**Background**

Schools that teach with building bricks want a flying machine that pupils aged 9 to 14 put together, fly and take apart again. We need an indoor camera quadcopter kit that works with the bricks they own. We mould plastics and assemble in house. Local suppliers cut, bend, machine, cast and print metal and plastic, wind springs, and make circuit boards, motors, batteries and packaging.

**Goals**

- Pupils join the airframe and change the battery by hand, without tools. Pieces knocked off in a crash go back on by hand.
- It hovers unladen for 0.16 h on a charge.
- It carries 20 g under the belly: a 12 g pickup module and its 8 g load.
- It shows a live forward view on a tablet and holds its place indoors.
- One press on the craft cuts the motors within 0.2 s, even if the software hangs.

**Constraints**

- Volume: 20,000 kits a year. Factory cost: at most 45 US dollars, battery included.
- Assembled, it fits a storage tray of 235 x 210 x 65 mm.
- Mass ready to fly, without module: at most 150 g.
- A flat wall must not reach a turning blade. Nor may a level push of 15 N bring whatever shields the blades into them.
- Brick system: 8 mm pitch; studs 4.9 mm across and 1.8 mm high; beams 7.8 mm wide and high; pin holes 4.9 mm, counterbored 6.2 x 0.8 mm.
- Modules measure 40 x 40 x 8 mm and hang by four short pins on a 32 mm square. At least 10 mm must stay free between module and floor.
- Use: dry classrooms at 10 to 30 °C, hard floors, landings that are often on one foot.
- The battery must pass UN 38.3, so that kits can be shipped.

# The design

**What the brief asks of the air and the floor**

The craft comes to 126 g, or 146 g laden. Each rotor therefore lifts about 32 g in hover. For a clumsy landing I take three times the laden weight on one foot: 0.146 x 9.81 x 3 = 4.3 N.

**1. Blades as large as the tray and the battery want**

The propellers are 76 mm across. In hover the motors take about 16 W and the whole craft 21 W, so 0.16 h uses 3.4 Wh. Two 600 mAh cells hold 7.4 x 0.6 = 4.4 Wh.

- With 55 mm blades the power for the same lift grows by about 76/55. The craft then draws some 27 W and needs 4.3 Wh, which is nearly the whole charge.
- With 100 mm blades, two discs in line plus 7 mm of gap and guard at each end make 214 mm. The tray allows 210.

**2. Motors that one transistor can drive**

Brushless motors last longer, but each needs a three-phase controller. The cost aim decides for brushed coreless motors, 10 x 20 mm, each on one low-side switch, with the propeller straight on the 1 mm shaft.

| Per motor | Needs | Motor gives |
|---|---|---|
| Hover, 16,000 rpm | 1.8 mN m | 2.5 mN m steady |
| Hover, laden | 2.1 mN m | 2.5 mN m steady |
| Flat out, 21,600 rpm | 3.4 mN m | 3.6 mN m at the current limit |

Lift flat out is estimated at 59 g a rotor: 4 x 59 / 146 = 1.6 times the laden craft. A blocked motor would draw 7.4 / 1.3 = 5.7 A through a plug rated 2.5 A, so the controller limits each motor to 1.6 A.

The cells are in series. On one 3.7 V cell the 7 A peak would become 14 A, and the battery contacts carry 8 A.

**3. Arms that are bricks**

A one-piece frame would be cheaper to assemble, but it leaves pupils little to build, and one broken arm scraps it. So each arm is a five-hole beam. Two pins hold it under a lug on the fuselage, and two more hold a motor holder on its outer end.

The arms sweep 20°. Straight out from lugs at y = ±36.5, the front and rear motors would stand 73 mm apart and the 76 mm blades would clash. Swept, they stand 97 mm apart.

**4. Pins that a thumb can beat**

Each pin has two slotted ends with lips 5.4 mm across, for 4.9 mm holes. A lip springs in by 0.25 mm at about 25 N/mm. With 35° ramps and friction of 0.2, a pin takes 2 x 6.25 x tan 47° = 13 N. An arm goes home with about 27 N and comes off the same way.

**5. A guard that passes under the blades**

Each side has one polycarbonate guard, clipped round two motor holders. Its rail spans z = 42.9 to 46.1, level with the blade tips, and stays at least 3.5 mm from them.

The spokes run about 7 mm below the tips and turn up to the rail beyond them. A level push at the rail bends them up and down, so they are ribs, 5.2 mm deep at the clip. Half that depth would leave an eighth of the bending stiffness.

**6. One piece for leg, cable duct and arm cover**

A tray presses onto each arm from below. Its split peg enters the beam's free middle hole, and a hook catches the motor holder. The two motor leads run in a 1.2 mm duct under the beam, away from fingers. The foot puts the belly 21.8 mm above the floor, which leaves about 13 mm under an 8 mm module and its pins' collars.

**7. Battery on top, module below**

A pack under the belly would leave 21.8 - 18.2 = 3.6 mm to the floor and take the module's place. So it slides into a channel on the deck and carries studs on the same grid as the nose.

Two tongues hold its front down and two lips its rear. A latch rises 2.6 mm into a recess in its tail. Pushing the latch down lets the pack slide 8.5 mm back and lift off. The contacts only carry current.

**8. What sits between the shells**

- The flight board carries the six side sockets, so no wires run inside from board to port.
- The video board hangs below it, over 21 belly slots, because it sheds 0.7 W.
- The forward camera sits in a hood. A second camera looks down, to hold position.
- The belly button works an on/off chip that opens the battery rail without the controller.

**Making 20,000 kits**

- Shells, latch, battery case, beams, holders and trays: moulded ABS. At this volume the moulds pay, and snaps, ribs and seats come free with the shape. Walls are about 1 mm and drafted.
- Pins: moulded acetal, which slides well and springs back.
- Guards: moulded polycarbonate, for toughness. Light strips: the same, milky.
- Propellers: moulded undyed PA6, which flows into blades 0.6 mm thick.
- Latch spring: coiled stainless wire. Foam pads: die-cut.
- Three circuit boards: etched and placed in panels.
- Bought: motors, cells, cameras, connectors, switch and six 1.7 x 6 screws.

**Assembly**

In the factory:
1. Solder the sockets and the video board to the flight board.
2. Glue the light strips into the upper shell and lay it on its back. Add front camera, foam, boards, latch and spring.
3. Glue the downward camera into the belly, plug in both cameras, close the belly and drive six screws.
4. Press the motors into their holders.
5. Stack cells and board, and weld the battery case.

By pupils:
1. Put four pins in each beam, press on the motor holder, and press the arm up into its lug.
2. Lay the leads in the trays and press the trays on.
3. Plug in the motors, like colours on the diagonals.
4. Clip on the guards, press on the propellers and slide in the battery.

For service, arms, trays, guards and the holders with their motors come off by hand. With the trays off and the side ports unplugged, six screws open the fuselage.

**Check against the brief**

The four changes asked for below are not in the model that follows, and all four hold up its release.

- Hand assembly and refitting: met in layout; pupils' forces to be tested.
- Hover for 0.16 h: to be tested. As modelled it takes 3.4 of 4.4 Wh. If the closed guards bring the craft to 150 g, it takes (16 x (150 / 126)^1.5 + 5) x 0.16 = 4.1 Wh, before they hinder the air. That is nearly the whole charge, so the guards must stay well under the 24 g left, from which larger cells would take their share too.
- Payload of 20 g: met on paper as modelled, with 1.6 times the lift. From a craft of 150 g it would be 4 x 59 / 170 = 1.4 times; to be tested with the closed guards.
- Live view and position hold: to be tested.
- Stop within 0.2 s by one press: missed. The stop circuit is meant to open within 0.1 s, which is to be tested, but its button is under the belly, so a hand must reach below turning blades. It must move to the top of the nose, above the blades, at the cost of some studs there. How the press gets from there to the flight board, some 26 mm below and past the camera, its cable and the battery contacts, has to be worked out.
- Volume: moulded pieces and bought units suit 20,000 kits a year, but mould cavities, cycle times and assembly hours have to be worked out.
- Cost: not costed. A priced parts list, with the changes and assembly, must come to at most 45 US dollars before release. Brushed motors, one switch each, direct drive and moulded snaps serve it.
- Size: met as modelled, 209 x 187 x 56 mm over guards and studs in a tray of 235 x 210 x 65 mm. The closed guards must fit it too.
- Mass: met as modelled, 126 g; to be weighed again with the changes.
- Flat wall before blades: met. The rail stands 7 mm beyond the blades fore and aft, 6.5 mm along its slanted front and rear parts, and more at the sides.
- Push of 15 N: missed on paper. The guard is estimated to reach a blade at about 17 N, but the pins give first. A sideways push acts 22.7 mm above the arm joint, so two arms share 15 x 22.7 = 340 N mm. Each joint holds about 13 x 13.2 = 172 N mm, with its pins 11.9 and 3.9 mm inside the lug's outer edge. A push from front or rear also twists the arms, and that way a joint holds only 2 x 13 x 3.9 = 101 N mm. A push at a guard's end, 92 mm from the middle, levers up to 15 x (92 + 48.5) / 97 = 21.7 N onto the nearer arm, or 493 N mm, and may snap that arm off. The motor holder's joint has the same pins at the same height. Each arm therefore needs a catch at both ends, freed by hand, that makes these joints hold 500 N mm both ways and in a crash lets go before it breaks; stiffer pins alone would take 27 x 500 / 101 = 134 N to press home. The catch's shape and the load at which it lets go have to be worked out and tried.
- Brick system: met but for the module holes. The pin holes in the fuselage's sides have the counterbore too, as a beam pinned there would otherwise stand 0.7 mm off. Their blocks are 7 mm thick to make room for it, and the lower shell's rim is relieved by 0.1 mm where it just crosses the seam. The pins reach in to 11.9 mm from the middle, and the radio aerial and the barometer's foam stay 0.6 mm clear of them. Module mount: its four holes are on the 32 mm square, but lack the counterbore, so a module hangs 0.7 mm off. They must get it; how to keep a sound wall beside it, where under 0.5 mm would be left, has to be worked out. Room under the module: met, about 13 mm.
- One-foot landings: to be tested. 4.3 N at the toe loads the joint with 167 of its 172 N mm, so there is hardly any margin, and at 170 g laden it would be 167 x 170 / 146 = 194 N mm. The arms' new catches must carry this too. A harder landing parts the arm, which presses back on.
- Dry classrooms at 10 to 30 °C: nothing needs a seal. Hover at 10 °C, where the cells give less, and the motors' heat at 30 °C are to be tested.
- UN 38.3: to be tested on the finished pack.

Keeping fingers from the blades is missed. The rails leave 82 mm open at front and rear, and the blades are open above, so fingers can reach them. The guards must close round and under the blades too tightly for a child's finger, with a grille above that clips on after the propellers and holds in one that works loose. What that takes of the lift, the charge and the 24 g left has to be worked out, and so has its fit in the 3 mm between the rear blades and the battery's way out.

Three more weak spots stay open. Brushes wear out, so the motors' life has to be measured. Nylon hubs lose some grip on the shaft with time; how long they hold, and when to replace them, has to be found by trial. The upper shell's front screw posts are thick and set its cooling time, which has to be worked out with the mould.

design.py (build123d, millimetres) builds the pieces and their assembly, and ends with product, the parts list, where each made piece names the folder of its shop programs. Part 1 of 2:

FILE: design.py
"""Brick-built classroom quadcopter: four pinned arms, two clip-on guards and a slide-in battery. The nose points to -y."""
import functools
import math

from build123d import *


# Building-brick system: studs, pin holes, beams and pins
PITCH = 8
STUD_D, STUD_BORE, STUD_H = 4.9, 3, 1.8
HOLE_D, CBORE_D, CBORE_H = 4.9, 6.2, 0.8
BEAM_W, BEAM_H = 7.8, 7.8
RING_D, POCKET_W = 7.2, 5.6
POCKET_H = 3.2
PIN_D, PIN_L, PIN_BORE = 4.8, 15.5, 3.1
PIN_COLLAR_D, PIN_COLLAR_H, PIN_LIP, PIN_LIP_RAMP = 6, 1.5, 0.3, 0.42
PIN_SLOT_W, PIN_SLOT_L = 1.1, 6.3  # prongs of about 25 N/mm, so that a thumb presses an arm home
PIN_RIB_D, PIN_RIB_W = 4.96, 0.6
PIN_GATE_FLAT = 0.45  # a flat on the collar keeps the gate's stub off the counterbore
PIN_GRIP, SHORT_PIN_GRIP = BEAM_H - 2 * CBORE_H, 2.3  # from collar to lip: the friction pin, and the short end of the system's three-quarter pin
DRAFT, WALL_DRAFT = 0.6, 1
SHUT_OFF = 3  # the lean of an opening's edges where the mould's halves shut on each other
INSIDE_R = 0.5  # inside corners between the walls of the shells and the battery case

# Arms: s runs outward along an arm from the lug's outer hole
LUG_X, LUG_Y, SWEEP, ARM = 23, 36.5, 20, 35
BEAM_HOLES = [k * PITCH for k in range(-1, 4)]
LUG_HOLES, PEG_S, HOLDER_HOLES = BEAM_HOLES[:2], BEAM_HOLES[2], BEAM_HOLES[3:]
MOTOR_X = LUG_X + ARM * math.cos(math.radians(SWEEP))
MOTOR_Y = LUG_Y + ARM * math.sin(math.radians(SWEEP))
CORNERS = [(1, -1), (-1, -1), (-1, 1), (1, 1)]  # front left, front right, rear right, rear left
BLADE_ANGLES = [78, 102, 69, 111]

# Heights above the floor
BEAM_Z = 14
BELLY_Z = BEAM_Z + BEAM_H
SEAM_Z = BELLY_Z + BEAM_H

# Motor (size 1020) and its holder
MOTOR_D, MOTOR_L, SHAFT_D, SHAFT_OUT, MOTOR_NOSE_D, MOTOR_NOSE_H = 10, 20, 1, 7, 3.5, 0.5
SLEEVE_D, SLEEVE_MOUTH_D = 12.6, 10.35
SEAT_D, SEAT_L, SEAT_RIBS, CRUSH_ANGLE = 9.8, 10, 6, 60  # crush ribs, 0.2 tight on the can
MOTOR_LEDGE, LEDGE_D, RECESS_D, SHELF_Z, SHELF_T, SHELF_X = 4, 8.6, 9.92, 1.8, 1.2, 1.1
TAB_W, TOP_TAB_H, TOP_TAB_R, TOP_TAB_ANGLE, LOW_TAB_H, LOW_TAB_R = 2.2, 1.4, 7.3, 35, 2.6, 8.2
JAW_TAB_ANGLE, JAW_TAB_R = 115, 7.5  # tabs under and over the jaws of the guard's clip
MOTOR_TOP_Z = BEAM_Z + MOTOR_LEDGE + MOTOR_L
LEAD_D, LEAD_IN, LEAD_GAP = 0.8, 2, 0.42

# Leg tray
TRAY_WALL, TRAY_PLAY, TRAY_FLOOR, DUCT_H, TRAY_H = 0.95, 0.1, 1, 1.2, 3.2
TRAY_Z = BEAM_Z - DUCT_H - TRAY_FLOOR
TRAY_W, TRAY_CUP_D = BEAM_W + 2 * (TRAY_WALL + TRAY_PLAY), SLEEVE_D + 2 * (TRAY_WALL + TRAY_PLAY)
TRAY_RIBS = [start + 2.2 * k for start in (-7.5, 16.5) for k in range(4)]
TRAY_RIB_W, TRAY_RIB_IN, NOTCH_W = 1, 2, 2.4
CUP_RIBS = (0, 60, -60, 120, -120)
PEG_D, PEG_SLOT, PEG_H = 5.1, 1.7, 6.9  # its prongs spring in by 0.1 each in the pin hole
FOOT_W, FOOT_OUT, FOOT_DEPTH, FOOT_TIP, FOOT_WALL, FOOT_R, FOOT_DRAFT = 10.6, 8.2, 4.4, 2.4, 1.1, 12, 2
HOOK_T, HOOK_W, HOOK_BARB, HOOK_TIP, WINDOW_L = 0.9, 4.4, 0.5, 1.1, 1.6  # width and window at the tray's underside

# Propeller. Rows: radius, leading edge, trailing edge, the height of each over the hub's underside, and the thickness
HUB_D, HUB_H, HUB_CAP_D, HUB_CAP_H = 6.6, 6.2, 4, 1.3
HUB_BORE, HUB_GRIP_D, HUB_RIBS = 1.1, 0.8, 6  # the bore clears the shaft and its crush ribs are 0.2 tight
HUB_WIDEST = 4.6  # the hub is solid round its bore
PROP_Z = MOTOR_TOP_Z + 1.1
BLADE = [(2, 1.2, -1.8, 5.3, 4.1, 1.3), (5, 2.3, -4, 5.5, 2.8, 1.1), (8, 3, -5.9, 5.5, 1.9, 0.95), (11, 3.2, -6.3, 5.5, 1.8, 0.85), (14, 3.2, -5.9, 5.5, 2.2, 0.8),
         (17, 3.2, -5.3, 5.5, 2.7, 0.75), (20, 3.1, -4.6, 5.5, 3.2, 0.7), (23, 2.9, -3.9, 5.5, 3.6, 0.65), (26, 2.7, -3.3, 5.5, 3.9, 0.6), (29, 2.6, -2.8, 5.5, 4.2, 0.6),
         (32, 2.5, -2.6, 5.5, 4.4, 0.6), (35, 2.4, -2.5, 5.5, 4.5, 0.6), (38.5, 2.2, -2.5, 5.5, 4.6, 0.6)]
CAMBER, TRAILING_EDGE, FULLNESS, NOSE_BIAS = 0.045, 0.25, 0.7, 0.4  # the blade's section
PROP_D, TIP_R = 76, 1.5

# Guard: its origin lies midway between the clips, at their underside
CLIP_PLAY = 0.15
CLIP_Z, CLIP_H, CLIP_BORE, CLIP_WALL, CLIP_MID = BELLY_Z + CLIP_PLAY, BEAM_H - TOP_TAB_H - 2 * CLIP_PLAY, SLEEVE_D - 0.3, 1.3, 4.7
CLIP_GAP_ANGLE, FLARE_R, FLARE_ANGLE, HORN_L = 48, 1.15, 100, 1
RAIL_Z, RAIL_W, RAIL_H, RAIL_EDGE_R = 44.5, 2.4, 3.2, 0.8  # level with the blades' tips
RAIL_END_X, RAIL_Y, RAIL_CORNER_X, RAIL_APEX_Y, RAIL_WAIST_X, RAIL_SLANT = 40.8, 92.3, 80.6, 49, 85.5, 60
RAIL_CORNER_R, RAIL_WAIST_R = 15, 10
SPOKE_W, SPOKE_ANGLES, SPOKE_FOOT_R, SPOKE_EDGE_R = 2.2, (75, -17.5), 9, 0.7
SPOKE_TOP, SPOKE_H, SPOKE_RISE, SPOKE_UNDER_RISE = 5.5, 5.2, 17, 20  # deep ribs that pass 7 under the tips and keep clear of them under a push of 15 N
KNEE_L, KNEE_R = 3.2, 1.5  # the upright from a spoke's end to the rail
BRACE_R, BRACE_D, BRACE_BLEND = 15, 1.4, 1.6

# Fuselage in plan
HALF_W, FRONT_Y, REAR_Y, FRONT_R, REAR_R = 19.7, -39.7, 36, 11, 3.5
WALL = 1.1
GRID_Y = -2  # middle of the studs, the side holes and the belly mount
STUD_ROWS = [GRID_Y + (k - 3.5) * PITCH for k in range(8)]
STUD_COLUMNS = [(k - 1.5) * PITCH for k in range(4)]

# Lower shell: heights over the belly
MOUNT_SQUARE = 4 * PITCH  # belly mount for the 40 x 40 modules, which hang on the short ends of four three-quarter pins, or on studs
MOUNTS = [(sx * MOUNT_SQUARE / 2, GRID_Y + sy * MOUNT_SQUARE / 2) for sx, sy in CORNERS]
MOUNT_GRIP_D, MOUNT_DEPTH, MOUNT_STOP, LEAD_IN_CHAMFER = 4.7, 3.4, (1.5, 3, 1.5), 0.3  # crush ribs, and a stop that keeps a long pin off the board
VENT_W, VENT_L, VENT_PITCH, VENT_COUNT, VENT_ROWS = 1, 8, 3, 7, (-8.5, 3, 14.5)
LABEL_W, LABEL_L, LABEL_Y, LABEL_DEPTH = 23, 15, -22.5, 0.15
BUTTON_X, BUTTON_Y, BUTTON_D, BUTTON_NECK = -2.5, 26.8, 3.8, 2
BUTTON_L, BUTTON_T, BUTTON_SLIT = 7, 0.9, 1  # the thinnest wall that fills needs this length to spring back
BUTTON_POST_D, BUTTON_TURN = 1.8, 2.4
SWITCH_BODY, SWITCH_H, SWITCH_TRAVEL, PLUNGER_D, PLUNGER_H = (4.2, 2.8, 1.4), 1.9, 0.3, 1.8, 0.9
LAMP_AT, LAMP_HOLE_D = (-3, 22), 1.8
FLOW_Y, FLOW_LENS_D = -34.6, 6.4
FLOW_COLLAR_H, FLOW_BODY, FLOW_BODY_H, FLOW_POCKET_H = 2.2, 7, 3.4, 4
END_SCREWS = [(side * 9.6, y) for y in (-35.2, 32.4) for side in (1, -1)]
MID_SCREWS = [(side * 16, GRID_Y - PITCH / 2) for side in (1, -1)]
SCREW_D, SCREW_L, SCREW_HEAD_D, SCREW_HEAD_H = 1.7, 6, 3.2, 1.4
SCREW_WELL_D, SCREW_SEAT, SCREW_CLEAR_D, BOSS_D, END_BOSS_H = 3.5, 4.6, 1.9, 5.5, 7
PILOT_D, PILOT_TOP, POST_D = 1.35, 3.6, 3.4
CORNER_WEB, CHEEK_WEB = 4.6, ((0.5, 2.9), (-2.4, 1.55))  # from a screw's axis: into the lug, and toward and along the cheek
MOTOR_PORT_Y, SIDE_PORT_Y = 24.5, 3.7
RIB, SLOT_PLAY = 1.1, 0.1

# Boards, sockets and plugs
BOARD_T, BOARD_SEAT, BOARD_HALF_W, BOARD_HALF_L, BOARD_R = 1, 5.8, 18, 28.9, 1
BOARD_Z = BELLY_Z + BOARD_SEAT
BOARD_TOP_Z = BOARD_Z + BOARD_T
LEDGE_YS, LEDGE_X = (-11.7, 19), 16.6
WAFER_PITCH, WAFER_H, WAFER_L, WAFER_END, MOUTH_X = 1.25, 3.4, 4.2, 3, 18.4  # 1.25 mm wire-to-board sockets
PLUG_IN, PLUG_OUT, PLUG_H = 3, 1.1, 2.4
USB_W, USB_H, USB_L = 7.5, 2.5, 5  # USB Micro-B receptacle
BLADE_PITCH, BLADE_T, BLADE_H, BLADE_L, BLADE_PLAY, CONTACT_Z = 2.5, 0.5, 2, 5.5, 0.4, 3.6
HEADER_W, HEADER_L, HEADER_FACE_Y, TAIL_D, TAIL_HOLE_D = 11, 4.4, -20.15, 1, 1.2
HEADER_Y = HEADER_FACE_Y - HEADER_L / 2
VIDEO_HALF_W, VIDEO_YS, VIDEO_T = 12, (-10, 17), 0.8  # it hangs under the flight board, over the vents
LINK_AT, LINK_PITCH, LINK_W, LINK_L, LINK_H, LINK_PIN, LINK_HOLE_D = (9.9, 3.5), 1.27, 2.1, 5.1, 1, 0.4, 0.65
VIDEO_Z = BOARD_Z - LINK_H - VIDEO_T
BARO_AT, BARO_FOAM, BARO_FOAM_H = (7.8, 13), 7, 6  # clear of the side pins' tips, as is the aerial
AERIAL_AT, AERIAL_L, AERIAL_UP, AERIAL_BEND, AERIAL_HOLE_D = (-11, 19), 31, 4, 3, 0.7  # quarter wave at 2.4 GHz
FLOW_SOCKET_Y, CAMERA_SOCKET, FLEX_T, FLEX_UP, FLEX_FOLD = -17.5, (6.5, -9.2), 0.2, 0.6, 1.4  # mouths of the flat-cable sockets
WIFI_Y, WIFI_PLUG = 8.4, (5, 5, 1.8)  # the Wi-Fi module's middle, and its aerial socket from there

# Upper shell: heights over the seam
DECK, NOSE_H, CHANNEL_HALF_W = 6.4, 24.6, 14.8
SHOULDER_EDGE, SHOULDER_CROWN, SHOULDER_R, DROOP_Y, DROOP_R = 7.9, 10.8, 1, -27, 15
NOSE_HALF_W, NOSE_REAR_Y, NOSE_FRONT_Y, NOSE_LEAN = 14.75, -18.8, -39.4, 2.6
CHEEK_Y, CHEEK_ANGLE, CHEEK_LEAN, CHEEK_R, NOSE_EDGE_R = -33.6, 30, 2, 2.5, 0.8
HOOD_W, HOOD_H, HOOD_R, HOOD_WALL, HOOD_ROOT_Y, HOOD_TIP_Y, HOOD_EDGE_R, HOOD_BLEND, LENS_H = 22, 20, 3.5, 1.6, -37.8, -44.4, 0.45, 0.8, 13.2
HOOD_SWEEP = [(-0.4, -1), (0.2, 1.5), (2.2, 6.5), (3.3, 13), (3.4, 21)]  # the rim from the side: how far behind the tip, and how far under the top
HOOD_CROWN = [(0, 0), (5, 0), (9, 0.7), (12, 2.8)]  # the visor from above: how far from the middle, and how far behind the tip
LENS_D, LENS_Y = 11.8, -39.8
CAMERA_W, CAMERA_L, CAMERA_Y, CAMERA_RAIL = 14, 4.8, -36.8, 1.6
SIDE_HOLES = [GRID_Y + k * PITCH for k in range(-2, 3)]
SIDE_HOLE_Z, SIDE_POCKET_W, SIDE_POCKET_DEPTH, SIDE_RING_D = 3, 4, 1.3, RING_D
SIDE_BLOCK, SIDE_MOUTH_W = CBORE_H + PIN_GRIP, 4.4  # the blocks' thickness, and the width in which a counterbore opens to the seam
SIDE_LIP_ROOM, SIDE_SILL = (1.2, 3, 0.5), 0.4  # in the deck's underside behind each side hole, and under the hole
BLOCK_YS = (-22, 19.6)
STRIP_X, STRIP_YS, STRIP_SEAT = 15.9, (-9.5, 25.5), 6.7
GUIDE_AT, GUIDE_W, GUIDE_L, GUIDE_END = (17.1, 22.5), 2, 3, 0.2
CATCH_XS, CATCH_YS, CATCH_TOP = (15, 18.3), (25.6, 35.2), 11
LIP_X, LIP_YS, LIP_UNDER, LIP_TIP, LIP_T = 13.85, (29.5, 34.5), 1.7, 0.5, 1.7
CHANNEL_RAMP_Z, CHANNEL_RAMP = 8.2, 35
CRADLE_Z, CRADLE_RETURN = 7.5, 1.6  # ribs round the battery header
DECK_Z = SEAM_Z + DECK

# Battery latch
LATCH_W, LATCH_Y, LATCH_UP, LATCH_PAD_H, LATCH_RIBS, LATCH_RIB_R, LATCH_BEVEL = 10.4, 32.7, 2.6, 5.8, 4, 0.45, 0.6
LATCH_BODY_W, LATCH_BODY_YS, LATCH_PLAY, LATCH_TRAVEL, LATCH_RECESS_H = 13.2, (31.5, 34.7), 0.15, 3, 3.2
LATCH_NOTCH_XS = (-LATCH_W / 2 - 0.2, LATCH_W / 2 + 0.2)  # in the battery case
SPRING_Y, SPRING_D, SPRING_WIRE, SPRING_L, SPRING_FREE, SPRING_COILS = 33, 2.6, 0.35, 8.5, 11.3, 11  # 2.9 N fitted and 5.6 N as the pack comes free
SPRING_PIN_D, SPRING_PIN_H, LATCH_PIN_H = 1.6, 1.6, 3.5

# Battery: heights over its underside
PACK_HALF_W, PACK_FRONT_Y, PACK_H, PACK_WALL, PACK_REAR_R, PACK_EDGE_R = 14.7, -18.75, NOSE_H - DECK, 1, 4, 0.6
PACK_NOTCH_Y, PACK_NOTCH_H, PACK_TAB_Y, PACK_TAB_H = 21, 3.5, 30.3, 1.45
PACK_TRAVEL = LIP_YS[0] - PACK_NOTCH_Y
TONGUE_XS, TONGUE_L, TONGUE_H, TONGUE_PLAY, RIM_CHAMFER = (7.6, 11.6), 4.6, 1.8, 0.15, 0.4  # two tongues hold the pack's front down in the nose
BASE_H, BASE_WALL, STOP_RIB_YS = 4.8, 1.1, (2, 16)
CELL_T, CELL_W, CELL_L, CELL_Y = 7, 25, 40, 10.5  # the 2.2 over the cells stays free, for them to swell by 15%
CELL_TABS, CELL_LEAD_D = [(side * 8.5, up) for up in (3.75, 11.25) for side in (-1, 1)], 1.1  # plus, minus of each cell
CELL_FOAM, FOAM_R = (12, 6, 4), 1  # between the cells' ends and their board
SOCKET_H, SOCKET_L, PACK_BOARD_Y, PACK_BOARD_HALF_W, PACK_BOARD_H = 4.4, 5, -13, 12.3, 15.8

UP = (Align.CENTER, Align.CENTER, Align.MIN)
DOWN = (Align.CENTER, Align.CENTER, Align.MAX)


def tan(angle):
    return math.tan(math.radians(angle))


def polar(r, angle):
    return r * math.cos(math.radians(angle)), r * math.sin(math.radians(angle))


def level(z):
    return Plane.XY.offset(z)


def span(xs, ys):
    """A rectangle between two values of each coordinate."""
    with BuildSketch() as sketch:
        with Locations(((xs[0] + xs[1]) / 2, (ys[0] + ys[1]) / 2)):
            Rectangle(abs(xs[1] - xs[0]), abs(ys[1] - ys[0]))
    return sketch.sketch


def both_sides(xs, ys):
    return [span((side * xs[0], side * xs[1]), ys) for side in (1, -1)]


def shut_off(xs, ys, zs):
    """The room of an opening that is formed from below: it has this size at its top, and widens downward."""
    height = zs[1] - zs[0]
    flare = height * tan(SHUT_OFF)
    with BuildPart() as room:
        extrude(level(zs[0]) * span((min(xs) - flare, max(xs) + flare), (min(ys) - flare, max(ys) + flare)), height, taper=SHUT_OFF)
    return room.part


def arm_place(corner, s=0, z=0):
    """The frame of an arm: x outward along it."""
    sx, sy = corner
    heading = sy * SWEEP if sx > 0 else 180 - sy * SWEEP
    return Location((sx * LUG_X, sy * LUG_Y, z), (0, 0, heading)) * Location((s, 0, 0))


@functools.cache
def pin_hole():
    """The room of a pin hole with its two counterbores, from z = 0 to a beam's height."""
    mouth = HOLE_D / 2 + (BEAM_H / 2 - CBORE_H) * tan(DRAFT)
    with BuildPart() as hole:
        with BuildSketch(Plane.XZ):
            Polygon((0, 0), (CBORE_D / 2, 0), (CBORE_D / 2 - 0.03, CBORE_H), (mouth, CBORE_H), (HOLE_D / 2, BEAM_H / 2), (mouth, BEAM_H - CBORE_H),
                    (CBORE_D / 2 - 0.03, BEAM_H - CBORE_H), (CBORE_D / 2, BEAM_H), (0, BEAM_H), align=None)
        revolve(axis=Axis.Z)
    return hole.part


def waist(width, ring, far=PITCH, far_ring=None):
    """The hourglass between the ring round a hole at the origin and the next one."""
    with BuildSketch() as sketch:
        add(span((0, far), (-width / 2, width / 2)))
        Circle(ring / 2, mode=Mode.SUBTRACT)
        with Locations((far, 0)):
            Circle((far_ring or ring) / 2, mode=Mode.SUBTRACT)
    return sketch.sketch


@functools.cache
def beam_pockets(far=PITCH, far_ring=None):
    """The two pockets that core out a beam between two holes."""
    with BuildPart() as pockets:
        extrude(waist(POCKET_W, RING_D, far, far_ring), POCKET_H, taper=DRAFT)
        mirror(about=level(BEAM_H / 2))
    return pockets.part


@functools.cache
def stud():
    """A hollow stud on z = 0; its root reaches down into a rounded edge."""
    with BuildPart() as one:
        with BuildSketch(level(-0.7)):
            Circle(STUD_D / 2)
        extrude(amount=STUD_H + 0.7)
        fillet(one.edges().sort_by(Axis.Z)[-1], 0.2)
        Cylinder(STUD_BORE / 2, STUD_H, align=UP, mode=Mode.SUBTRACT)
    return one.part


# ---- Arms

def make_arm_beam():
    with BuildPart() as beam:
        with BuildSketch(level(BEAM_H / 2)):
            with Locations((PEG_S, 0)):
                SlotCenterToCenter(BEAM_HOLES[-1] - BEAM_HOLES[0], BEAM_W)
        extrude(amount=BEAM_H / 2, taper=DRAFT, both=True)
        with Locations([(s, 0) for s in BEAM_HOLES]):
            add(pin_hole(), mode=Mode.SUBTRACT)
        with Locations([(s, 0) for s in BEAM_HOLES[:-1]]):
            add(beam_pockets(), mode=Mode.SUBTRACT)
    return beam.part


def pin_slot():
    """The slot in the upper end of a pin, as a profile in x and z."""
    root, tip = PIN_L / 2 - PIN_SLOT_L + PIN_SLOT_W / 2, PIN_L / 2
    flare = (tip - root) * tan(WALL_DRAFT)
    with BuildSketch(Plane.XZ) as slot:
        Polygon((-PIN_SLOT_W / 2, root), (PIN_SLOT_W / 2, root), (PIN_SLOT_W / 2 + flare, tip), (-PIN_SLOT_W / 2 - flare, tip), align=None)
        with Locations((0, root)):
            Circle(PIN_SLOT_W / 2)
    return slot.sketch


def make_friction_pin():
    tip, r = PIN_L / 2, PIN_D / 2
    crest, foot = tip - PIN_LIP_RAMP, tip - 2 * PIN_LIP_RAMP
    with BuildPart() as lip:  # a crescent on each prong, with a 35 degree ramp in and another out
        with BuildSketch(Plane.XZ):
            Polygon((r - 0.45, foot - 0.1), (r - PIN_LIP - 0.07, foot - 0.1), (r, crest), (r - PIN_LIP, tip), (r - 0.45, tip), align=None)
        revolve(axis=Axis.Z)
        split(bisect_by=Plane.YZ.offset(0.1))
    with BuildPart() as pin:
        with BuildSketch(Plane.XZ):
            Polygon((PIN_BORE / 2 - tip * tan(DRAFT), 0), (PIN_COLLAR_D / 2, 0), (PIN_COLLAR_D / 2, PIN_COLLAR_H / 2), (r, PIN_COLLAR_H / 2), (r, crest - 0.1),
                    (r - 0.12, tip), (PIN_BORE / 2, tip), align=None)
        revolve(axis=Axis.Z)
        with PolarLocations(PIN_LIP, 2):
            add(lip.part)
        with BuildSketch(level(PIN_COLLAR_H / 2)):  # friction ribs
            Circle(PIN_RIB_D / 2)
            Circle(PIN_D / 2 - 0.2, mode=Mode.SUBTRACT)
            Rectangle(PIN_COLLAR_D, PIN_RIB_W, mode=Mode.INTERSECT)
        extrude(amount=foot - PIN_COLLAR_H)
        extrude(pin_slot(), PIN_COLLAR_D, both=True, mode=Mode.SUBTRACT)
        mirror(about=Plane.XY)
        extrude(span((PIN_COLLAR_D / 2 - PIN_GATE_FLAT, PIN_COLLAR_D), (-PIN_COLLAR_D, PIN_COLLAR_D)), PIN_COLLAR_H / 2, both=True, mode=Mode.SUBTRACT)
    return pin.part


def crush_rib(tip, depth):
    """The section of a pointed rib in a bore, with its tip at this radius."""
    with BuildSketch() as section:
        Polygon((tip, 0), (tip + depth, -depth * tan(CRUSH_ANGLE / 2)), (tip + depth, depth * tan(CRUSH_ANGLE / 2)), align=None)
    return section.sketch


def make_motor_holder():
    """Origin on the motor's axis, at the underside; the lug points to -x."""
    holes, top = [s - ARM for s in HOLDER_HOLES], 2 * BEAM_H
    with BuildPart() as seat_rib:  # pointed, so that the can crushes it and spares the sleeve; its top is a lead-in
        loft([level(z) * crush_rib(d / 2, 0.45) for z, d in ((MOTOR_LEDGE, SEAT_D), (MOTOR_LEDGE + SEAT_L, SEAT_D), (top - 0.3, SLEEVE_MOUTH_D + 0.1))], ruled=True)
    with BuildPart() as holder:
        with BuildSketch(level(BEAM_H)):
            Circle(SLEEVE_D / 2)
        extrude(amount=BEAM_H, taper=DRAFT, both=True)
        with BuildSketch(level(BEAM_H)):
            with Locations((holes[0] / 2, 0)):
                SlotCenterToCenter(-holes[0], BEAM_W)
        extrude(amount=BEAM_H, taper=DRAFT)
        for angle in (TOP_TAB_ANGLE, -TOP_TAB_ANGLE, JAW_TAB_ANGLE, -JAW_TAB_ANGLE):  # ramped tabs that the guard's clip snaps under
            with BuildSketch(Plane.XZ.rotated((0, 0, angle))):
                Polygon((0, top - TOP_TAB_H), (TOP_TAB_R, top - TOP_TAB_H), (TOP_TAB_R, top - TOP_TAB_H + 0.3), (TOP_TAB_R - 1.15, top), (0, top), align=None)
            extrude(amount=TAB_W / 2, both=True)
        with BuildSketch(level(BEAM_H)):  # tabs under the jaws, so that a bump can't tip the clip
            with Locations([Rot(0, 0, side * JAW_TAB_ANGLE) for side in (1, -1)]):
                add(span((SLEEVE_D / 2 - 1, JAW_TAB_R), (-TAB_W / 2, TAB_W / 2)))
        extrude(amount=-TOP_TAB_H)
        extrude(level(BEAM_H) * span((0, LOW_TAB_R), (-TAB_W, TAB_W)), LOW_TAB_H)  # tab that carries and clocks the clip
        with BuildSketch(Plane.XZ):  # mouth, seat and ledge for the size 1020 can
            shelf_top = SHELF_Z + SHELF_T
            Polygon((0, shelf_top), (LEDGE_D / 2, shelf_top), (LEDGE_D / 2 + 0.05, MOTOR_LEDGE), (SLEEVE_MOUTH_D / 2 - (top - MOTOR_LEDGE) * tan(DRAFT), MOTOR_LEDGE),
                    (SLEEVE_MOUTH_D / 2, top), (0, top), align=None)
        revolve(axis=Axis.Z, mode=Mode.SUBTRACT)
        with PolarLocations(0, SEAT_RIBS):
            add(seat_rib.part)
        Cone(RECESS_D / 2, RECESS_D / 2 - 0.1, SHELF_Z, align=UP, mode=Mode.SUBTRACT)
        with BuildSketch(level(SHELF_Z)):  # way for the leads and the tray's hook
            Circle(LEDGE_D / 2)
            add(span((SHELF_X, SLEEVE_D), (-SLEEVE_D, SLEEVE_D)), mode=Mode.SUBTRACT)
        extrude(amount=SHELF_T, taper=2 * WALL_DRAFT, mode=Mode.SUBTRACT)
        with Locations([(x, 0, BEAM_H) for x in holes]):
            add(pin_hole(), mode=Mode.SUBTRACT)
        with Locations((holes[0], 0, BEAM_H)):
            add(beam_pockets(), mode=Mode.SUBTRACT)
        with Locations((holes[1], 0, BEAM_H)):
            add(beam_pockets(-holes[1], SLEEVE_D + 0.4), mode=Mode.SUBTRACT)
    return holder.part


def tray_outline(inset):
    with BuildSketch() as outline:
        with Locations(((BEAM_HOLES[0] + ARM) / 2, 0)):
            SlotCenterToCenter(ARM - BEAM_HOLES[0], TRAY_W - 2 * inset)
        with Locations((ARM, 0)):
            Circle(TRAY_CUP_D / 2 - inset)
        fillet(outline.vertices().filter_by_position(Axis.X, ARM - TRAY_CUP_D / 2, ARM - 1), 1 + inset)
    return outline.sketch


def foot_outline(inset):
    with BuildSketch() as outline:
        with Locations((ARM + FOOT_OUT - FOOT_R, 0)):
            Circle(FOOT_R - inset)
        add(span((ARM + 1 - inset, ARM + 2 * FOOT_OUT), (inset - FOOT_W / 2, FOOT_W / 2 - inset)), mode=Mode.INTERSECT)
        fillet(outline.vertices().sort_by(Axis.X)[-2:], 2 - inset)
    return outline.sketch


def hook_taper():
    """The hook and its window narrow upward together, from the tray's underside."""
    x = ARM + SHELF_X - 0.1
    with BuildPart() as taper:
        extrude(span((x - 2 * HOOK_T, x + WINDOW_L), (-HOOK_W / 2, HOOK_W / 2)), BEAM_H, taper=SHUT_OFF)
    return taper.part


def hook_window():
    """The room under the hook's barb, through the tray's floor. Its roof is the 45 degree ramp by which the tray pulls off."""
    x, catch = ARM + SHELF_X - 0.1, TRAY_FLOOR + DUCT_H + SHELF_Z + SHELF_T - 0.1
    with BuildPart() as window:
        add(hook_taper())
        split(bisect_by=Plane((x, 0, 0), z_dir=(1, 0, -tan(DRAFT))), keep=Keep.TOP)
        split(bisect_by=Plane((x, 0, catch), z_dir=(-1, 0, 1)), keep=Keep.BOTTOM)
    return window.part


def lead_notch():
    """The leads' way out of the tray's inner end; it is formed from above, and widens upward from the floor."""
    with BuildPart() as notch:
        add(shut_off((BEAM_HOLES[0] - TRAY_W / 2 - 1, BEAM_HOLES[0]), (-NOTCH_W / 2, NOTCH_W / 2), (-TRAY_H, 0)))
        mirror(about=level(TRAY_FLOOR / 2), mode=Mode.REPLACE)
    return notch.part


def make_leg_tray():
    """Origin under the lug's outer hole, at the tray's underside."""
    seat, toe = TRAY_FLOOR + DUCT_H, ARM + FOOT_OUT
    with BuildPart() as foot:
        extrude(level(TRAY_H) * foot_outline(0), -TRAY_H - TRAY_Z, taper=FOOT_DRAFT)
        extrude(level(-TRAY_Z) * foot_outline(FOOT_WALL + 0.4), TRAY_Z, taper=DRAFT, mode=Mode.SUBTRACT)
        with BuildSketch(Plane.XZ):  # the cheeks run out toward the tip
            Polygon((ARM - 2, 0), (ARM - 2, -TRAY_Z), (toe - FOOT_TIP - 0.5, -TRAY_Z), (toe - FOOT_DEPTH, 0), align=None)
        extrude(amount=FOOT_W, both=True, mode=Mode.SUBTRACT)
    with BuildPart() as tray:
        extrude(level(TRAY_H) * tray_outline(0), -TRAY_H, taper=WALL_DRAFT)
        fillet(tray.faces().sort_by(Axis.Z)[0].edges(), 0.5)
        add(foot.part)
        extrude(level(TRAY_H) * tray_outline(TRAY_WALL), TRAY_FLOOR - TRAY_H, taper=DRAFT, mode=Mode.SUBTRACT)
        with BuildSketch(level(TRAY_FLOOR)):  # ribs that carry the beam and guide the leads
            with Locations([(s, side * (TRAY_RIB_IN + 1)) for s in TRAY_RIBS for side in (1, -1)]):
                Rectangle(TRAY_RIB_W, 2)
            with Locations([Location((ARM, 0)) * Rot(0, 0, angle) for angle in CUP_RIBS]):  # ribs that take the landing load from the holder's rim
                add(span((RECESS_D / 2, TRAY_CUP_D / 2 - TRAY_WALL / 2), (-TRAY_RIB_W / 2, TRAY_RIB_W / 2)))
        extrude(amount=DUCT_H)
        add(lead_notch(), mode=Mode.SUBTRACT)
        with Locations((PEG_S, 0, TRAY_FLOOR)):
            Cylinder(PEG_D / 2, DUCT_H + PEG_H, align=UP)
        chamfer(tray.faces().sort_by(Axis.Z)[-1].edges(), 0.3)
        for angle in (0, 90):  # the cross slot makes four prongs; the leads run through it
            with BuildSketch(level(seat + PEG_H)):
                with Locations((PEG_S, 0)):
                    Rectangle(PEG_D + 1, PEG_SLOT + 2 * (DUCT_H + PEG_H) * tan(DRAFT), rotation=angle)
            extrude(amount=-DUCT_H - PEG_H, taper=DRAFT, mode=Mode.SUBTRACT)
        face, catch = ARM + SHELF_X - 0.1, seat + SHELF_Z + SHELF_T
        with BuildPart():  # hook for the holder's shelf
            with BuildSketch(Plane.XZ):
                Polygon((face - HOOK_T - 0.1, TRAY_FLOOR), (face + HOOK_BARB, TRAY_FLOOR), (face + HOOK_BARB, catch + HOOK_BARB), (face - 0.1, catch + HOOK_TIP), (face - HOOK_T, catch + HOOK_TIP), align=None)
            extrude(amount=HOOK_W / 2, both=True)
            add(hook_taper(), mode=Mode.INTERSECT)
        add(hook_window(), mode=Mode.SUBTRACT)
    return tray.part


# ---- Propellers

def blade_section(radius, lead, trail, lead_z, trail_z, thickness):
    """A cambered aerofoil, square to the blade at this radius: a round nose, thickest at a third of the chord, and a fine trailing edge."""
    nose, tail = Vector(radius, lead, lead_z), Vector(radius, trail, trail_z)
    chord = nose - tail
    up = Vector(1, 0, 0).cross(chord).normalized()
    points = []
    for k in range(16):
        turn = math.radians(90 + 22.5 * k)
        along, across = math.cos(turn), math.sin(turn)
        swell = math.copysign(abs(across) ** FULLNESS, across) * (1 + NOSE_BIAS * along) / 1.08
        depth = (thickness - TRAILING_EDGE) * swell + TRAILING_EDGE * math.tanh(4 * across)
        points.append(tail + chord * (1 + along) / 2 + up * (depth / 2 + CAMBER * chord.length * (1 - along ** 2)))
    return Face(Wire([Edge.make_spline(points, periodic=True, parameters=list(range(17)))]))


@functools.cache
def make_propeller_ccw():
    """Turns anticlockwise, seen from above. Origin at the hub's underside."""
    with BuildPart() as blade:
        loft([blade_section(*row) for row in BLADE])
        with BuildSketch(level(HUB_H + 1)):  # the tip, rounded at its leading corner
            _, lead, trail, *_ = BLADE[-1]
            with BuildLine():
                Spline((PROP_D / 2 - 2 * TIP_R, lead + 0.6), (PROP_D / 2 - 0.7, lead - 0.9), (PROP_D / 2, trail + 1), (PROP_D / 2 - 0.8, trail - 0.6))
                Polyline((PROP_D / 2 - 0.8, trail - 0.6), (PROP_D / 2 + 2, trail - 0.6), (PROP_D / 2 + 2, lead + 0.6), (PROP_D / 2 - 2 * TIP_R, lead + 0.6))
            make_face()
        extrude(amount=-HUB_H, mode=Mode.SUBTRACT)
    with BuildPart() as prop:
        with BuildSketch(Plane.XZ):
            Polygon((0, 0), (HUB_D / 2 - HUB_WIDEST * tan(WALL_DRAFT), 0), (HUB_D / 2, HUB_WIDEST), (HUB_D / 2 - 0.05, HUB_H),
                    (HUB_CAP_D / 2, HUB_H + HUB_CAP_H), (0, HUB_H + HUB_CAP_H), align=None)
        revolve(axis=Axis.Z)
        add(blade.part)
        add(blade.part, rotation=(0, 0, 180))
        with BuildSketch():  # pointed ribs in the bore are crushed by the 1 mm shaft, and spare the hub's wall
            Circle(HUB_BORE / 2)
            with PolarLocations(0, HUB_RIBS):
                add(crush_rib(HUB_GRIP_D / 2, 0.3), mode=Mode.SUBTRACT)
        extrude(amount=HUB_H - 0.2, mode=Mode.SUBTRACT)
        Cone(HUB_BORE / 2 + 0.3, HUB_GRIP_D / 2 - 0.05, 0.5, align=UP, mode=Mode.SUBTRACT)
    return prop.part


def make_propeller_cw():
    with BuildPart() as prop:
        add(make_propeller_ccw())
        mirror(about=Plane.XZ, mode=Mode.REPLACE)
    return prop.part


# ---- Guards

def spoke_top(r):
    """The height of a spoke's upper edge at this distance from the clip's axis."""
    return SPOKE_TOP + (r - SPOKE_FOOT_R) * tan(SPOKE_RISE)


def spoke_reach(angle):
    """From the clip's axis to the rail's middle."""
    start = Vector(0, MOTOR_Y, RAIL_Z - CLIP_Z)
    return (rail_line().closest_points(Edge.make_line(start, start + Vector(polar(PROP_D, angle))))[0] - start).length


def spoke(reach):
    """A rib along +x from the clip's axis. It stays low under the blades, and turns up into the rail beyond their tips."""
    root, end, under, rail = (CLIP_BORE + CLIP_WALL) / 2, reach + RAIL_W / 2 - 0.1, SPOKE_TOP - SPOKE_H, RAIL_Z - CLIP_Z
    knee = end - KNEE_L
    with BuildPart() as rib:
        with BuildSketch(Plane.XZ) as side_view:
            Polygon((root, under), (SPOKE_FOOT_R, under), (end - 0.2, under + (end - SPOKE_FOOT_R) * tan(SPOKE_UNDER_RISE)), (end, rail), (knee, rail),
                    (knee - 0.2, spoke_top(knee - 0.2)), (SPOKE_FOOT_R, SPOKE_TOP), (root, SPOKE_TOP), align=None)
            fillet([v for v in side_view.vertices() if v.X > root + 1 and v.Y < rail - 1], KNEE_R)
        extrude(amount=SPOKE_W, both=True)
        for side in (1, -1):
            flank = Plane((SPOKE_FOOT_R, side * SPOKE_W / 2, SPOKE_TOP), z_dir=(tan(DRAFT) * tan(SPOKE_RISE), side, -tan(DRAFT)))
            split(bisect_by=flank, keep=Keep.BOTTOM)
        fillet([e for e in rib.edges() if abs(e.center().Y) > 1 and e.center().X > root + 0.1 and e.center().Z < rail - 0.1], SPOKE_EDGE_R)
    return rib.part


@functools.cache
def rail_line():
    """The rail's middle line."""
    apex_x = RAIL_CORNER_X + (RAIL_Y - RAIL_APEX_Y) / tan(RAIL_SLANT)
    waist_y = RAIL_APEX_Y - (apex_x - RAIL_WAIST_X) * tan(RAIL_SLANT)
    half = [(RAIL_END_X, RAIL_Y), (RAIL_CORNER_X, RAIL_Y), (apex_x, RAIL_APEX_Y), (RAIL_WAIST_X, waist_y)]
    points = [(x - MOTOR_X, y) for x, y in half + [(x, -y) for x, y in half[::-1]]]
    with BuildLine(level(RAIL_Z - CLIP_Z)) as line:
        FilletPolyline(*points, radius=[RAIL_CORNER_R, RAIL_CORNER_R, RAIL_WAIST_R, RAIL_WAIST_R, RAIL_CORNER_R, RAIL_CORNER_R])
    return line.wire()


def clip_outline():
    """A C that is open toward -x, with flared tips."""
    inner, outer, end = CLIP_BORE / 2, CLIP_BORE / 2 + CLIP_WALL, 180 - CLIP_GAP_ANGLE
    centre = Vector(polar(inner + CLIP_WALL / 2 + FLARE_R, end))
    flare = lambda r, turn: centre + Vector(polar(r, end + 180 - turn))
    near, far = FLARE_R - CLIP_WALL / 2, FLARE_R + CLIP_WALL / 2
    with BuildSketch() as outline:
        with BuildLine():
            CenterArc((0, 0), inner, -end, 2 * end)
            CenterArc((0, 0), outer, -end, 2 * end)
            with BuildLine(mode=Mode.PRIVATE) as tip:
                ThreePointArc(flare(far, 0), flare(far, FLARE_ANGLE / 2), flare(far, FLARE_ANGLE))
                ThreePointArc(flare(near, 0), flare(near, FLARE_ANGLE / 2), flare(near, FLARE_ANGLE))
                horn = Vector(polar(HORN_L, end + 90 - FLARE_ANGLE))
                Line(flare(far, FLARE_ANGLE), flare(far - 0.15, FLARE_ANGLE) + horn)
                Line(flare(near, FLARE_ANGLE), flare(near + 0.15, FLARE_ANGLE) + horn)
                ThreePointArc(flare(far - 0.15, FLARE_ANGLE) + horn, flare(FLARE_R, FLARE_ANGLE) + horn * 1.4, flare(near + 0.15, FLARE_ANGLE) + horn)
            add(tip.line)
            mirror(tip.line, about=Plane.XZ)
        make_face()
    return outline.sketch


def make_guard():
    rail, clip_at = rail_line(), Location((0, MOTOR_Y))
    with BuildPart() as clip:
        extrude(level(CLIP_MID) * clip_outline(), CLIP_MID, taper=DRAFT)
        mirror(about=level(CLIP_MID))
        split(bisect_by=level(CLIP_H), keep=Keep.BOTTOM)
        extrude(span((0, LOW_TAB_R + 1), (-TAB_W - 0.7, TAB_W + 0.7)), BELLY_Z + LOW_TAB_H - CLIP_Z, mode=Mode.SUBTRACT)  # notch for the holder's tab
    with BuildPart() as brace:  # an arc that widens into each spoke
        arc, blend = SPOKE_ANGLES[0] - SPOKE_ANGLES[1], math.degrees((SPOKE_W / 2 + BRACE_BLEND) / BRACE_R)
        widths = [(0, 2.1), (0.4, 2.1), (0.55, 1.45), (0.75, 1.1), (1, 1)]
        stations = [(t * blend, k) for t, k in widths] + [(blend + (arc - 2 * blend) * n / 12, 1) for n in range(1, 12)] + [(arc - t * blend, k) for t, k in widths[::-1]]
        for angle, k in stations:
            with BuildSketch(Plane.XZ.rotated((0, 0, SPOKE_ANGLES[1] + angle))):
                with Locations((BRACE_R, spoke_top(BRACE_R) + CLIP_MID - SPOKE_TOP)):
                    Ellipse(k * BRACE_D / 2, BRACE_D / 2 - 0.02, rotation=SPOKE_RISE)
        loft(ruled=True)
    with BuildPart() as spider:
        with Locations(clip_at * Rot(0, 0, SWEEP)):
            add(clip.part)
        for angle in SPOKE_ANGLES:
            with Locations(clip_at * Rot(0, 0, angle)):
                add(spoke(spoke_reach(angle)))
        with Locations(clip_at):
            add(brace.part)
    with BuildPart() as guard:
        lean = RAIL_H / 2 * tan(3)
        with BuildSketch(Plane(rail @ 0, x_dir=(0, 1, 0), z_dir=(1, 0, 0))) as section:
            Polygon((-RAIL_W / 2, 0), (lean - RAIL_W / 2, -RAIL_H / 2), (RAIL_W / 2 - lean, -RAIL_H / 2), (RAIL_W / 2, 0), (RAIL_W / 2 - lean, RAIL_H / 2), (lean - RAIL_W / 2, RAIL_H / 2), align=None)
            fillet([v for v in section.vertices() if abs(v.Y) > 1], RAIL_EDGE_R)
        sweep(path=rail)
        fillet(guard.faces().filter_by(Axis.X).group_by(Axis.X)[0].edges(), RAIL_EDGE_R - 0.1)
        add(spider.part)
        mirror(spider.part, about=Plane.XZ)
    return guard.part


# ---- Fuselage

def hull_outline(inset):
    with BuildSketch() as outline:
        add(span((inset - HALF_W, HALF_W - inset), (FRONT_Y + inset, REAR_Y - inset)))
        fillet(outline.vertices().group_by(Axis.Y)[-1], REAR_R - inset)
        fillet(outline.vertices().group_by(Axis.Y)[0], FRONT_R - inset)
    return outline.sketch


def lug_outlines():
    with BuildSketch() as lugs:
        with Locations([arm_place(corner, sum(LUG_HOLES) / 2) for corner in CORNERS]):
            SlotCenterToCenter(PITCH, BEAM_W)
    return lugs.sketch


@functools.cache
def lower_room():
    with BuildPart() as room:
        with BuildSketch(level(BEAM_H)):
            add(hull_outline(WALL))
            add(lug_outlines(), mode=Mode.SUBTRACT)
        extrude(amount=WALL - BEAM_H, taper=WALL_DRAFT)
        fillet(room.edges().filter_by(lambda e: e.center().Z < BEAM_H - 1), INSIDE_R)
    return room.part


def wafer_width(ways):
    return (ways - 1) * WAFER_PITCH + WAFER_END


# Ports in the side walls: side, y, width and height of the socket behind
PORTS = [(sx, sy * MOTOR_PORT_Y, wafer_width(2), WAFER_H) for sx, sy in CORNERS] + [(1, SIDE_PORT_Y, wafer_width(4), WAFER_H), (-1, SIDE_PORT_Y, USB_W, USB_H)]


def port_window(side, y, width, height):
    with BuildPart() as window:
        with BuildSketch(Plane((side * (HALF_W - WALL - 0.3), y, BOARD_SEAT - height / 2), x_dir=(0, 1, 0), z_dir=(side, 0, 0))):
            RectangleRounded(width + 0.8, height + 0.5, 0.4)
        extrude(amount=2 * WALL)
    return window.part


@functools.cache
def screw_well():
    with BuildPart() as well:
        Cone(SCREW_WELL_D / 2 + SCREW_SEAT * tan(DRAFT), SCREW_WELL_D / 2, SCREW_SEAT, align=UP)
    return well.part


MOUNT_PLACES = [Location((x, y), 0 if x > 0 else 180) for x, y in MOUNTS]  # x points to the side wall


@functools.cache
def mount_hole():
    """A module hole: a lead-in, and three crush ribs that grip a pin or a stud."""
    with BuildPart() as hole:
        with BuildSketch():
            Circle(HOLE_D / 2)
            with PolarLocations(0, 3, 60):
                add(crush_rib(MOUNT_GRIP_D / 2, 0.3), mode=Mode.SUBTRACT)
        extrude(amount=MOUNT_DEPTH)
        Cone(HOLE_D / 2 + LEAD_IN_CHAMFER / 2, MOUNT_GRIP_D / 2 - 0.05, LEAD_IN_CHAMFER, align=UP)
    return hole.part


def make_lower_shell():
    """Origin on the belly, under the middle of the rotors."""
    inner = HALF_W - WALL / 2
    with BuildPart() as shell:
        extrude(level(BEAM_H) * hull_outline(0), -BEAM_H, taper=WALL_DRAFT)
        fillet(shell.faces().sort_by(Axis.Z)[0].edges(), 0.5)
        extrude(level(BEAM_H) * lug_outlines(), -BEAM_H, taper=DRAFT)
        add(lower_room(), mode=Mode.SUBTRACT)
        for points, height in ((END_SCREWS, END_BOSS_H), (MID_SCREWS, BOARD_SEAT)):  # screw bosses
            with Locations([(x, y, WALL) for x, y in points]):
                Cone(BOSS_D / 2 + (height - WALL) * tan(DRAFT), BOSS_D / 2, height - WALL, align=UP)
        x, y = END_SCREWS[0]
        with BuildSketch(level(WALL)):  # webs that join the end bosses fully to wall and lug, and the latch's guides
            add(both_sides((x - 2.4, x + CORNER_WEB), (FRONT_Y, y)))
            add(both_sides((x, x + CORNER_WEB), (END_SCREWS[-1][1], REAR_Y)))
            add(hull_outline(WALL / 2), mode=Mode.INTERSECT)
            add(both_sides((LATCH_W / 2 - 1.4, x - 1), (LATCH_BODY_YS[0] - LATCH_PLAY - RIB, LATCH_BODY_YS[0] - LATCH_PLAY + 0.05)))
        extrude(amount=END_BOSS_H - WALL, taper=DRAFT)
        with BuildSketch(level(WALL)):  # ledges for the flight board
            for y in LEDGE_YS:
                add(both_sides((LEDGE_X, inner), (y - RIB / 2 - 0.05, y + RIB / 2 + 0.05)))
        extrude(amount=BOARD_SEAT - WALL, taper=DRAFT)
        with Locations([(x, y, WALL) for x, y in MOUNTS]):  # a pin's lips open over these collars
            Cylinder(HOLE_D / 2 + 0.9, SHORT_PIN_GRIP - WALL, align=UP)
        reach, width, thick = MOUNT_STOP
        with BuildSketch(level(WALL)):  # depth stops over the module holes
            with Locations(MOUNT_PLACES):
                add(span((HOLE_D / 2 - reach, inner - MOUNT_SQUARE / 2), (-width / 2, width / 2)))
        extrude(amount=MOUNT_DEPTH + thick - WALL, taper=DRAFT)
        pocket = FLOW_BODY + 2 * SLOT_PLAY  # square pocket that seats and clocks the flow camera
        extrude(level(WALL) * span((-pocket / 2 - RIB, pocket / 2 + RIB), (FRONT_Y + WALL / 2, FLOW_Y + pocket / 2 + RIB)), FLOW_POCKET_H - WALL, taper=DRAFT)
        for z, grow, depth, slope in ((FLOW_POCKET_H, 0, FLOW_POCKET_H - FLOW_COLLAR_H, 0), (FLOW_POCKET_H, 2 * LEAD_IN_CHAMFER, 2 * LEAD_IN_CHAMFER, 30)):
            with BuildSketch(level(z)):
                with Locations((0, FLOW_Y)):
                    Rectangle(pocket + grow, pocket + grow)
            extrude(amount=-depth, taper=slope, mode=Mode.SUBTRACT)
        with Locations((0, SPRING_Y, WALL)):
            Cone(SPRING_PIN_D / 2, SPRING_PIN_D / 2 - 0.2, SPRING_PIN_H, align=UP)
        with Locations([arm_place(corner, s) for corner in CORNERS for s in LUG_HOLES]):
            add(pin_hole(), mode=Mode.SUBTRACT)
        with Locations([arm_place(corner, LUG_HOLES[0]) for corner in CORNERS]):
            add(beam_pockets(), mode=Mode.SUBTRACT)
        with Locations(END_SCREWS + MID_SCREWS):
            add(screw_well(), mode=Mode.SUBTRACT)
            Cylinder(SCREW_CLEAR_D / 2, BEAM_H, align=UP, mode=Mode.SUBTRACT)
        with Locations([(x, y, BOARD_SEAT) for x, y in END_SCREWS]):  # sockets that pilot the upper shell's posts
            Cone(POST_D / 2 + SLOT_PLAY, POST_D / 2 + 0.15, END_BOSS_H - BOARD_SEAT, align=UP, mode=Mode.SUBTRACT)
        with Locations(MOUNT_PLACES):
            add(mount_hole(), mode=Mode.SUBTRACT)
        with BuildSketch():
            with Locations((0, FLOW_Y)):
                Circle(FLOW_LENS_D / 2 + SLOT_PLAY)
            with Locations(LAMP_AT):
                Circle(LAMP_HOLE_D / 2)
            with Locations([(0, y) for y in VENT_ROWS]):
                with GridLocations(VENT_PITCH, 0, VENT_COUNT, 1):
                    SlotOverall(VENT_L, VENT_W, rotation=90)
        extrude(amount=FLOW_COLLAR_H, mode=Mode.SUBTRACT)
        extrude(span((-LABEL_W / 2, LABEL_W / 2), (LABEL_Y - LABEL_L / 2, LABEL_Y + LABEL_L / 2)), LABEL_DEPTH, mode=Mode.SUBTRACT)
        extrude(tongue_outline(BUTTON_SLIT), WALL, mode=Mode.SUBTRACT)  # power button: a tongue with a post
        extrude(tongue_outline(0), BUTTON_T)
        with Locations((BUTTON_X, BUTTON_Y, BUTTON_T)):
            Cone(BUTTON_POST_D / 2, BUTTON_POST_D / 2 - 0.2, BOARD_SEAT - SWITCH_H - BUTTON_T - 0.05, align=UP)
        for port in PORTS:
            add(port_window(*port), mode=Mode.SUBTRACT)
        with Locations([(side * HALF_W, y, BEAM_H) for side in (1, -1) for y in SIDE_HOLES]):  # the side holes' counterbores just cross the seam
            Box(2 * CBORE_H, SIDE_MOUTH_W, CBORE_D - 2 * SIDE_HOLE_Z, mode=Mode.SUBTRACT)
    return shell.part


def tongue_outline(grow):
    with BuildSketch() as outline:
        with Locations((BUTTON_X, BUTTON_Y)):
            Circle(BUTTON_D / 2 + grow)
            Rectangle(BUTTON_L, BUTTON_NECK + 2 * grow, align=(Align.MIN, Align.CENTER))
    return outline.sketch


@functools.cache
def shoulder_form(inset):
    """The low part of the upper shell: crowned across, and drooping toward the nose."""
    edge, crown, foot = SHOULDER_EDGE - inset, SHOULDER_CROWN - inset, SHOULDER_CROWN - DROOP_R
    radius = (HALF_W ** 2 + (crown - edge) ** 2) / (2 * (crown - edge))
    wide = HALF_W + 1
    low = crown - radius + math.sqrt(radius ** 2 - wide ** 2)
    with BuildSketch(Plane.XZ.offset(-DROOP_Y)) as section:
        with BuildLine():
            ThreePointArc((-wide, low), (0, crown), (wide, low))
            Polyline((wide, low), (wide, foot), (-wide, foot), (-wide, low))
        make_face()
    with BuildPart() as form:
        extrude(section.sketch, REAR_Y - DROOP_Y + 1, dir=(0, 1, 0))
        revolve(section.sketch, Axis((0, DROOP_Y, foot), (1, 0, 0)), 90)
        extrude(hull_outline(inset), SHOULDER_CROWN + 1, taper=WALL_DRAFT, mode=Mode.INTERSECT)
        if not inset:
            roof = form.faces().filter_by(lambda f: f.normal_at().Z > 0.3)
            fillet([e for e in roof.edges() if abs(e.center().X) > 1 or abs(e.center().Y - DROOP_Y) > 1], SHOULDER_R)
    return form.part

@functools.cache
def nose_form(inset):
    with BuildPart() as form:
        extrude(span((inset - NOSE_HALF_W, NOSE_HALF_W - inset), (FRONT_Y - 1, NOSE_REAR_Y - inset)), NOSE_H - inset, taper=DRAFT)
        split(bisect_by=Plane((0, NOSE_FRONT_Y, 0), z_dir=(0, -1, tan(NOSE_LEAN))).offset(-inset), keep=Keep.BOTTOM)
        for side in (1, -1):
            x, y = polar(1, -CHEEK_ANGLE)
            split(bisect_by=Plane((side * NOSE_HALF_W, CHEEK_Y, 0), z_dir=(side * x, y, tan(CHEEK_LEAN))).offset(-inset), keep=Keep.BOTTOM)
        fillet(form.edges().filter_by(lambda e: e.length > NOSE_H - 2 and e.center().Y < CHEEK_Y + 3 and 1 < e.center().Z < NOSE_H - 2), CHEEK_R - inset)
        if not inset:
            fillet(form.faces().sort_by(Axis.Z)[-1].edges().sort_by(Axis.Y)[:-1], NOSE_EDGE_R)
    return form.part


@functools.cache
def upper_room():
    ceiling = DECK - WALL
    with BuildPart() as nose:
        add(nose_form(WALL))
        fillet(nose.edges().filter_by(lambda e: e.center().Z > NOSE_H - 2 or e.center().Z > 1 and e.center().Y > NOSE_REAR_Y - 2), INSIDE_R)
        add(split(nose_form(WALL), level(DECK), Keep.BOTTOM, mode=Mode.PRIVATE))
    with BuildPart() as room:
        add(shoulder_form(WALL))
        extrude(level(SHOULDER_CROWN) * span((-2 * HALF_W, 2 * HALF_W), (BLOCK_YS[0] - 0.2, REAR_Y + 1)), ceiling - SHOULDER_CROWN, taper=WALL_DRAFT, mode=Mode.SUBTRACT)
        with BuildSketch(level(SHOULDER_CROWN)):  # blocks for the side holes, as thick as a counterbore and a pin's grip
            add(both_sides((HALF_W - SIDE_BLOCK - 0.15, HALF_W + 1), (BLOCK_YS[0] - 0.2, BLOCK_YS[1] + 0.2)))
        extrude(amount=-SHOULDER_CROWN, taper=WALL_DRAFT, mode=Mode.SUBTRACT)
        fillet(room.edges().filter_by(lambda e: abs(e.center().Z - ceiling) < 0.01 and e.center().Y > BLOCK_YS[1] + 1), INSIDE_R)
        extrude(level(ceiling) * span((-LATCH_BODY_W / 2 - 1, LATCH_BODY_W / 2 + 1), (LATCH_Y, REAR_Y - WALL - ceiling * tan(WALL_DRAFT))), -2 * INSIDE_R)  # square where the latch stops
        add(nose.part)
    return room.part


def hood():
    """The frame round the front lens: a visor above, swept back to the chin and round the corners, with a rounded rim."""
    top, root = LENS_H + HOOD_H / 2, Plane((0, HOOD_ROOT_Y, LENS_H), x_dir=(1, 0, 0), z_dir=(0, -1, 0))
    reach, chin = HOOD_ROOT_Y - HOOD_TIP_Y + 1, HOOD_SWEEP[-1][0]
    with BuildPart() as frame:
        with BuildSketch(root):
            RectangleRounded(HOOD_W, HOOD_H, HOOD_R)
        extrude(amount=reach, taper=2)
        with BuildSketch(root.offset(reach)):
            RectangleRounded(HOOD_W - 2 * HOOD_WALL + 0.3, HOOD_H - 2 * HOOD_WALL + 0.3, HOOD_R - HOOD_WALL + 0.6)
        extrude(amount=-reach, taper=2, mode=Mode.SUBTRACT)
        for x, crown in [(-x, crown) for x, crown in HOOD_CROWN[:0:-1]] + HOOD_CROWN:
            edge = [(HOOD_TIP_Y + back + crown * (1 - back / chin), top - down) for back, down in HOOD_SWEEP]
            with BuildSketch(Plane.YZ.offset(x)):
                with BuildLine():
                    Spline(*edge)
                    Polyline(edge[-1], (HOOD_TIP_Y - 2, edge[-1][1]), (HOOD_TIP_Y - 2, edge[0][1]), edge[0])
                make_face()
        loft(mode=Mode.SUBTRACT)
        fillet(frame.faces().filter_by(lambda f: f.inner_wires()).sort_by(Axis.Y)[0].edges(), HOOD_EDGE_R)
    return frame.part


def hooded_nose():
    with BuildPart() as nose:
        add(nose_form(0))
        add(hood())
        outside = lambda e: abs(e.center().X) > HOOD_W / 2 - 1 or abs(e.center().Z - LENS_H) > HOOD_H / 2 - 0.9
        fillet(nose.edges(Select.NEW).filter_by(outside), HOOD_BLEND)
    return nose.part


@functools.cache
def upper_windows():
    """Openings that are formed from below: for the header's blades and the pack's tongues, under the two lips, in the two catches, and for the side pins' lips."""
    with BuildPart() as windows:
        low, roof = DECK - 2 * WALL, DECK + TONGUE_H + TONGUE_PLAY
        xs = (TONGUE_XS[0] - TONGUE_PLAY - 0.05, TONGUE_XS[1] + TONGUE_PLAY + 0.05)
        add(shut_off(xs, (NOSE_REAR_Y - 2 * WALL, NOSE_REAR_Y + 0.5), (low, roof + INSIDE_R)))
        with BuildSketch(Plane.YZ):  # the roof's mouth is bevelled, for the radius at the tongue's root
            Polygon((NOSE_REAR_Y - 3 * WALL, roof), (NOSE_REAR_Y - 0.4, roof), (NOSE_REAR_Y + 0.6, roof + 1), (NOSE_REAR_Y - 3 * WALL, roof + 1), align=None)
        extrude(amount=HALF_W, mode=Mode.SUBTRACT)
        add(shut_off((LIP_X - 0.05, CATCH_XS[0] + 0.05), (LIP_YS[0] - 0.05, LIP_YS[1] + 0.05), (low, DECK + LIP_UNDER)))
        mirror(about=Plane.YZ)
        blades = 1.5 * BLADE_PITCH + BLADE_T / 2 + BLADE_PLAY
        add(shut_off((-blades, blades), (NOSE_REAR_Y - 2 * WALL, HEADER_FACE_Y + BLADE_L + BLADE_PLAY), (low, DECK + CONTACT_Z + BLADE_H / 2 + BLADE_PLAY)))
        length, width, depth = SIDE_LIP_ROOM
        with BuildSketch(level(DECK - WALL)):
            for y in SIDE_HOLES:
                add(both_sides((HALF_W - SIDE_BLOCK - 0.1 - length, HALF_W - SIDE_BLOCK - 0.1), (y - width / 2, y + width / 2)))
        extrude(amount=depth)
        with BuildSketch(level(DECK - WALL)):
            add(both_sides((CATCH_XS[0] + WALL, CATCH_XS[1] - WALL + 0.1), (CATCH_YS[0] + 1.9, CATCH_YS[1] - 1.7)))
        extrude(amount=CATCH_TOP - DECK - 0.3, taper=DRAFT)
    return windows.part


@functools.cache
def latch_window():
    """It is formed from above, and narrows downward to the latch's play: at the seam in width, and at the deck's underside in front."""
    half, front = LATCH_W / 2 + LATCH_PLAY + (DECK + 1) * tan(SHUT_OFF), LATCH_Y - LATCH_PLAY - (WALL + 1) * tan(SHUT_OFF)
    with BuildPart() as window:
        extrude(level(DECK + 1) * span((-half, half), (front, REAR_Y + 1)), -1 - DECK, taper=SHUT_OFF)
    return window.part


@functools.cache
def side_holes():
    """The pin holes through the left block, and the pockets between them. Half of a pin's collar sits in a counterbore, and its lips open behind the block."""
    wall = Plane((HALF_W, 0, SIDE_HOLE_Z), x_dir=(0, 1, 0), z_dir=(1, 0, 0))
    with BuildPart() as holes:
        with BuildSketch(wall):
            with Locations([(y, 0) for y in SIDE_HOLES]):
                Circle(HOLE_D / 2 + SIDE_BLOCK * tan(DRAFT))
        extrude(amount=-SIDE_BLOCK - 0.5, taper=DRAFT)
        with BuildSketch(wall):  # counterbores, open to the seam so that no thin edge is left under them
            with Locations([(y, 0) for y in SIDE_HOLES]):
                Circle(CBORE_D / 2)
                Rectangle(SIDE_MOUTH_W, SIDE_HOLE_Z + 0.5, align=(Align.CENTER, Align.MAX))
        extrude(amount=-CBORE_H)
        with BuildSketch(wall):
            with Locations([(y, 0) for y in SIDE_HOLES[:-1]]):
                add(waist(SIDE_POCKET_W, SIDE_RING_D))
        extrude(amount=-SIDE_POCKET_DEPTH)
    return holes.part
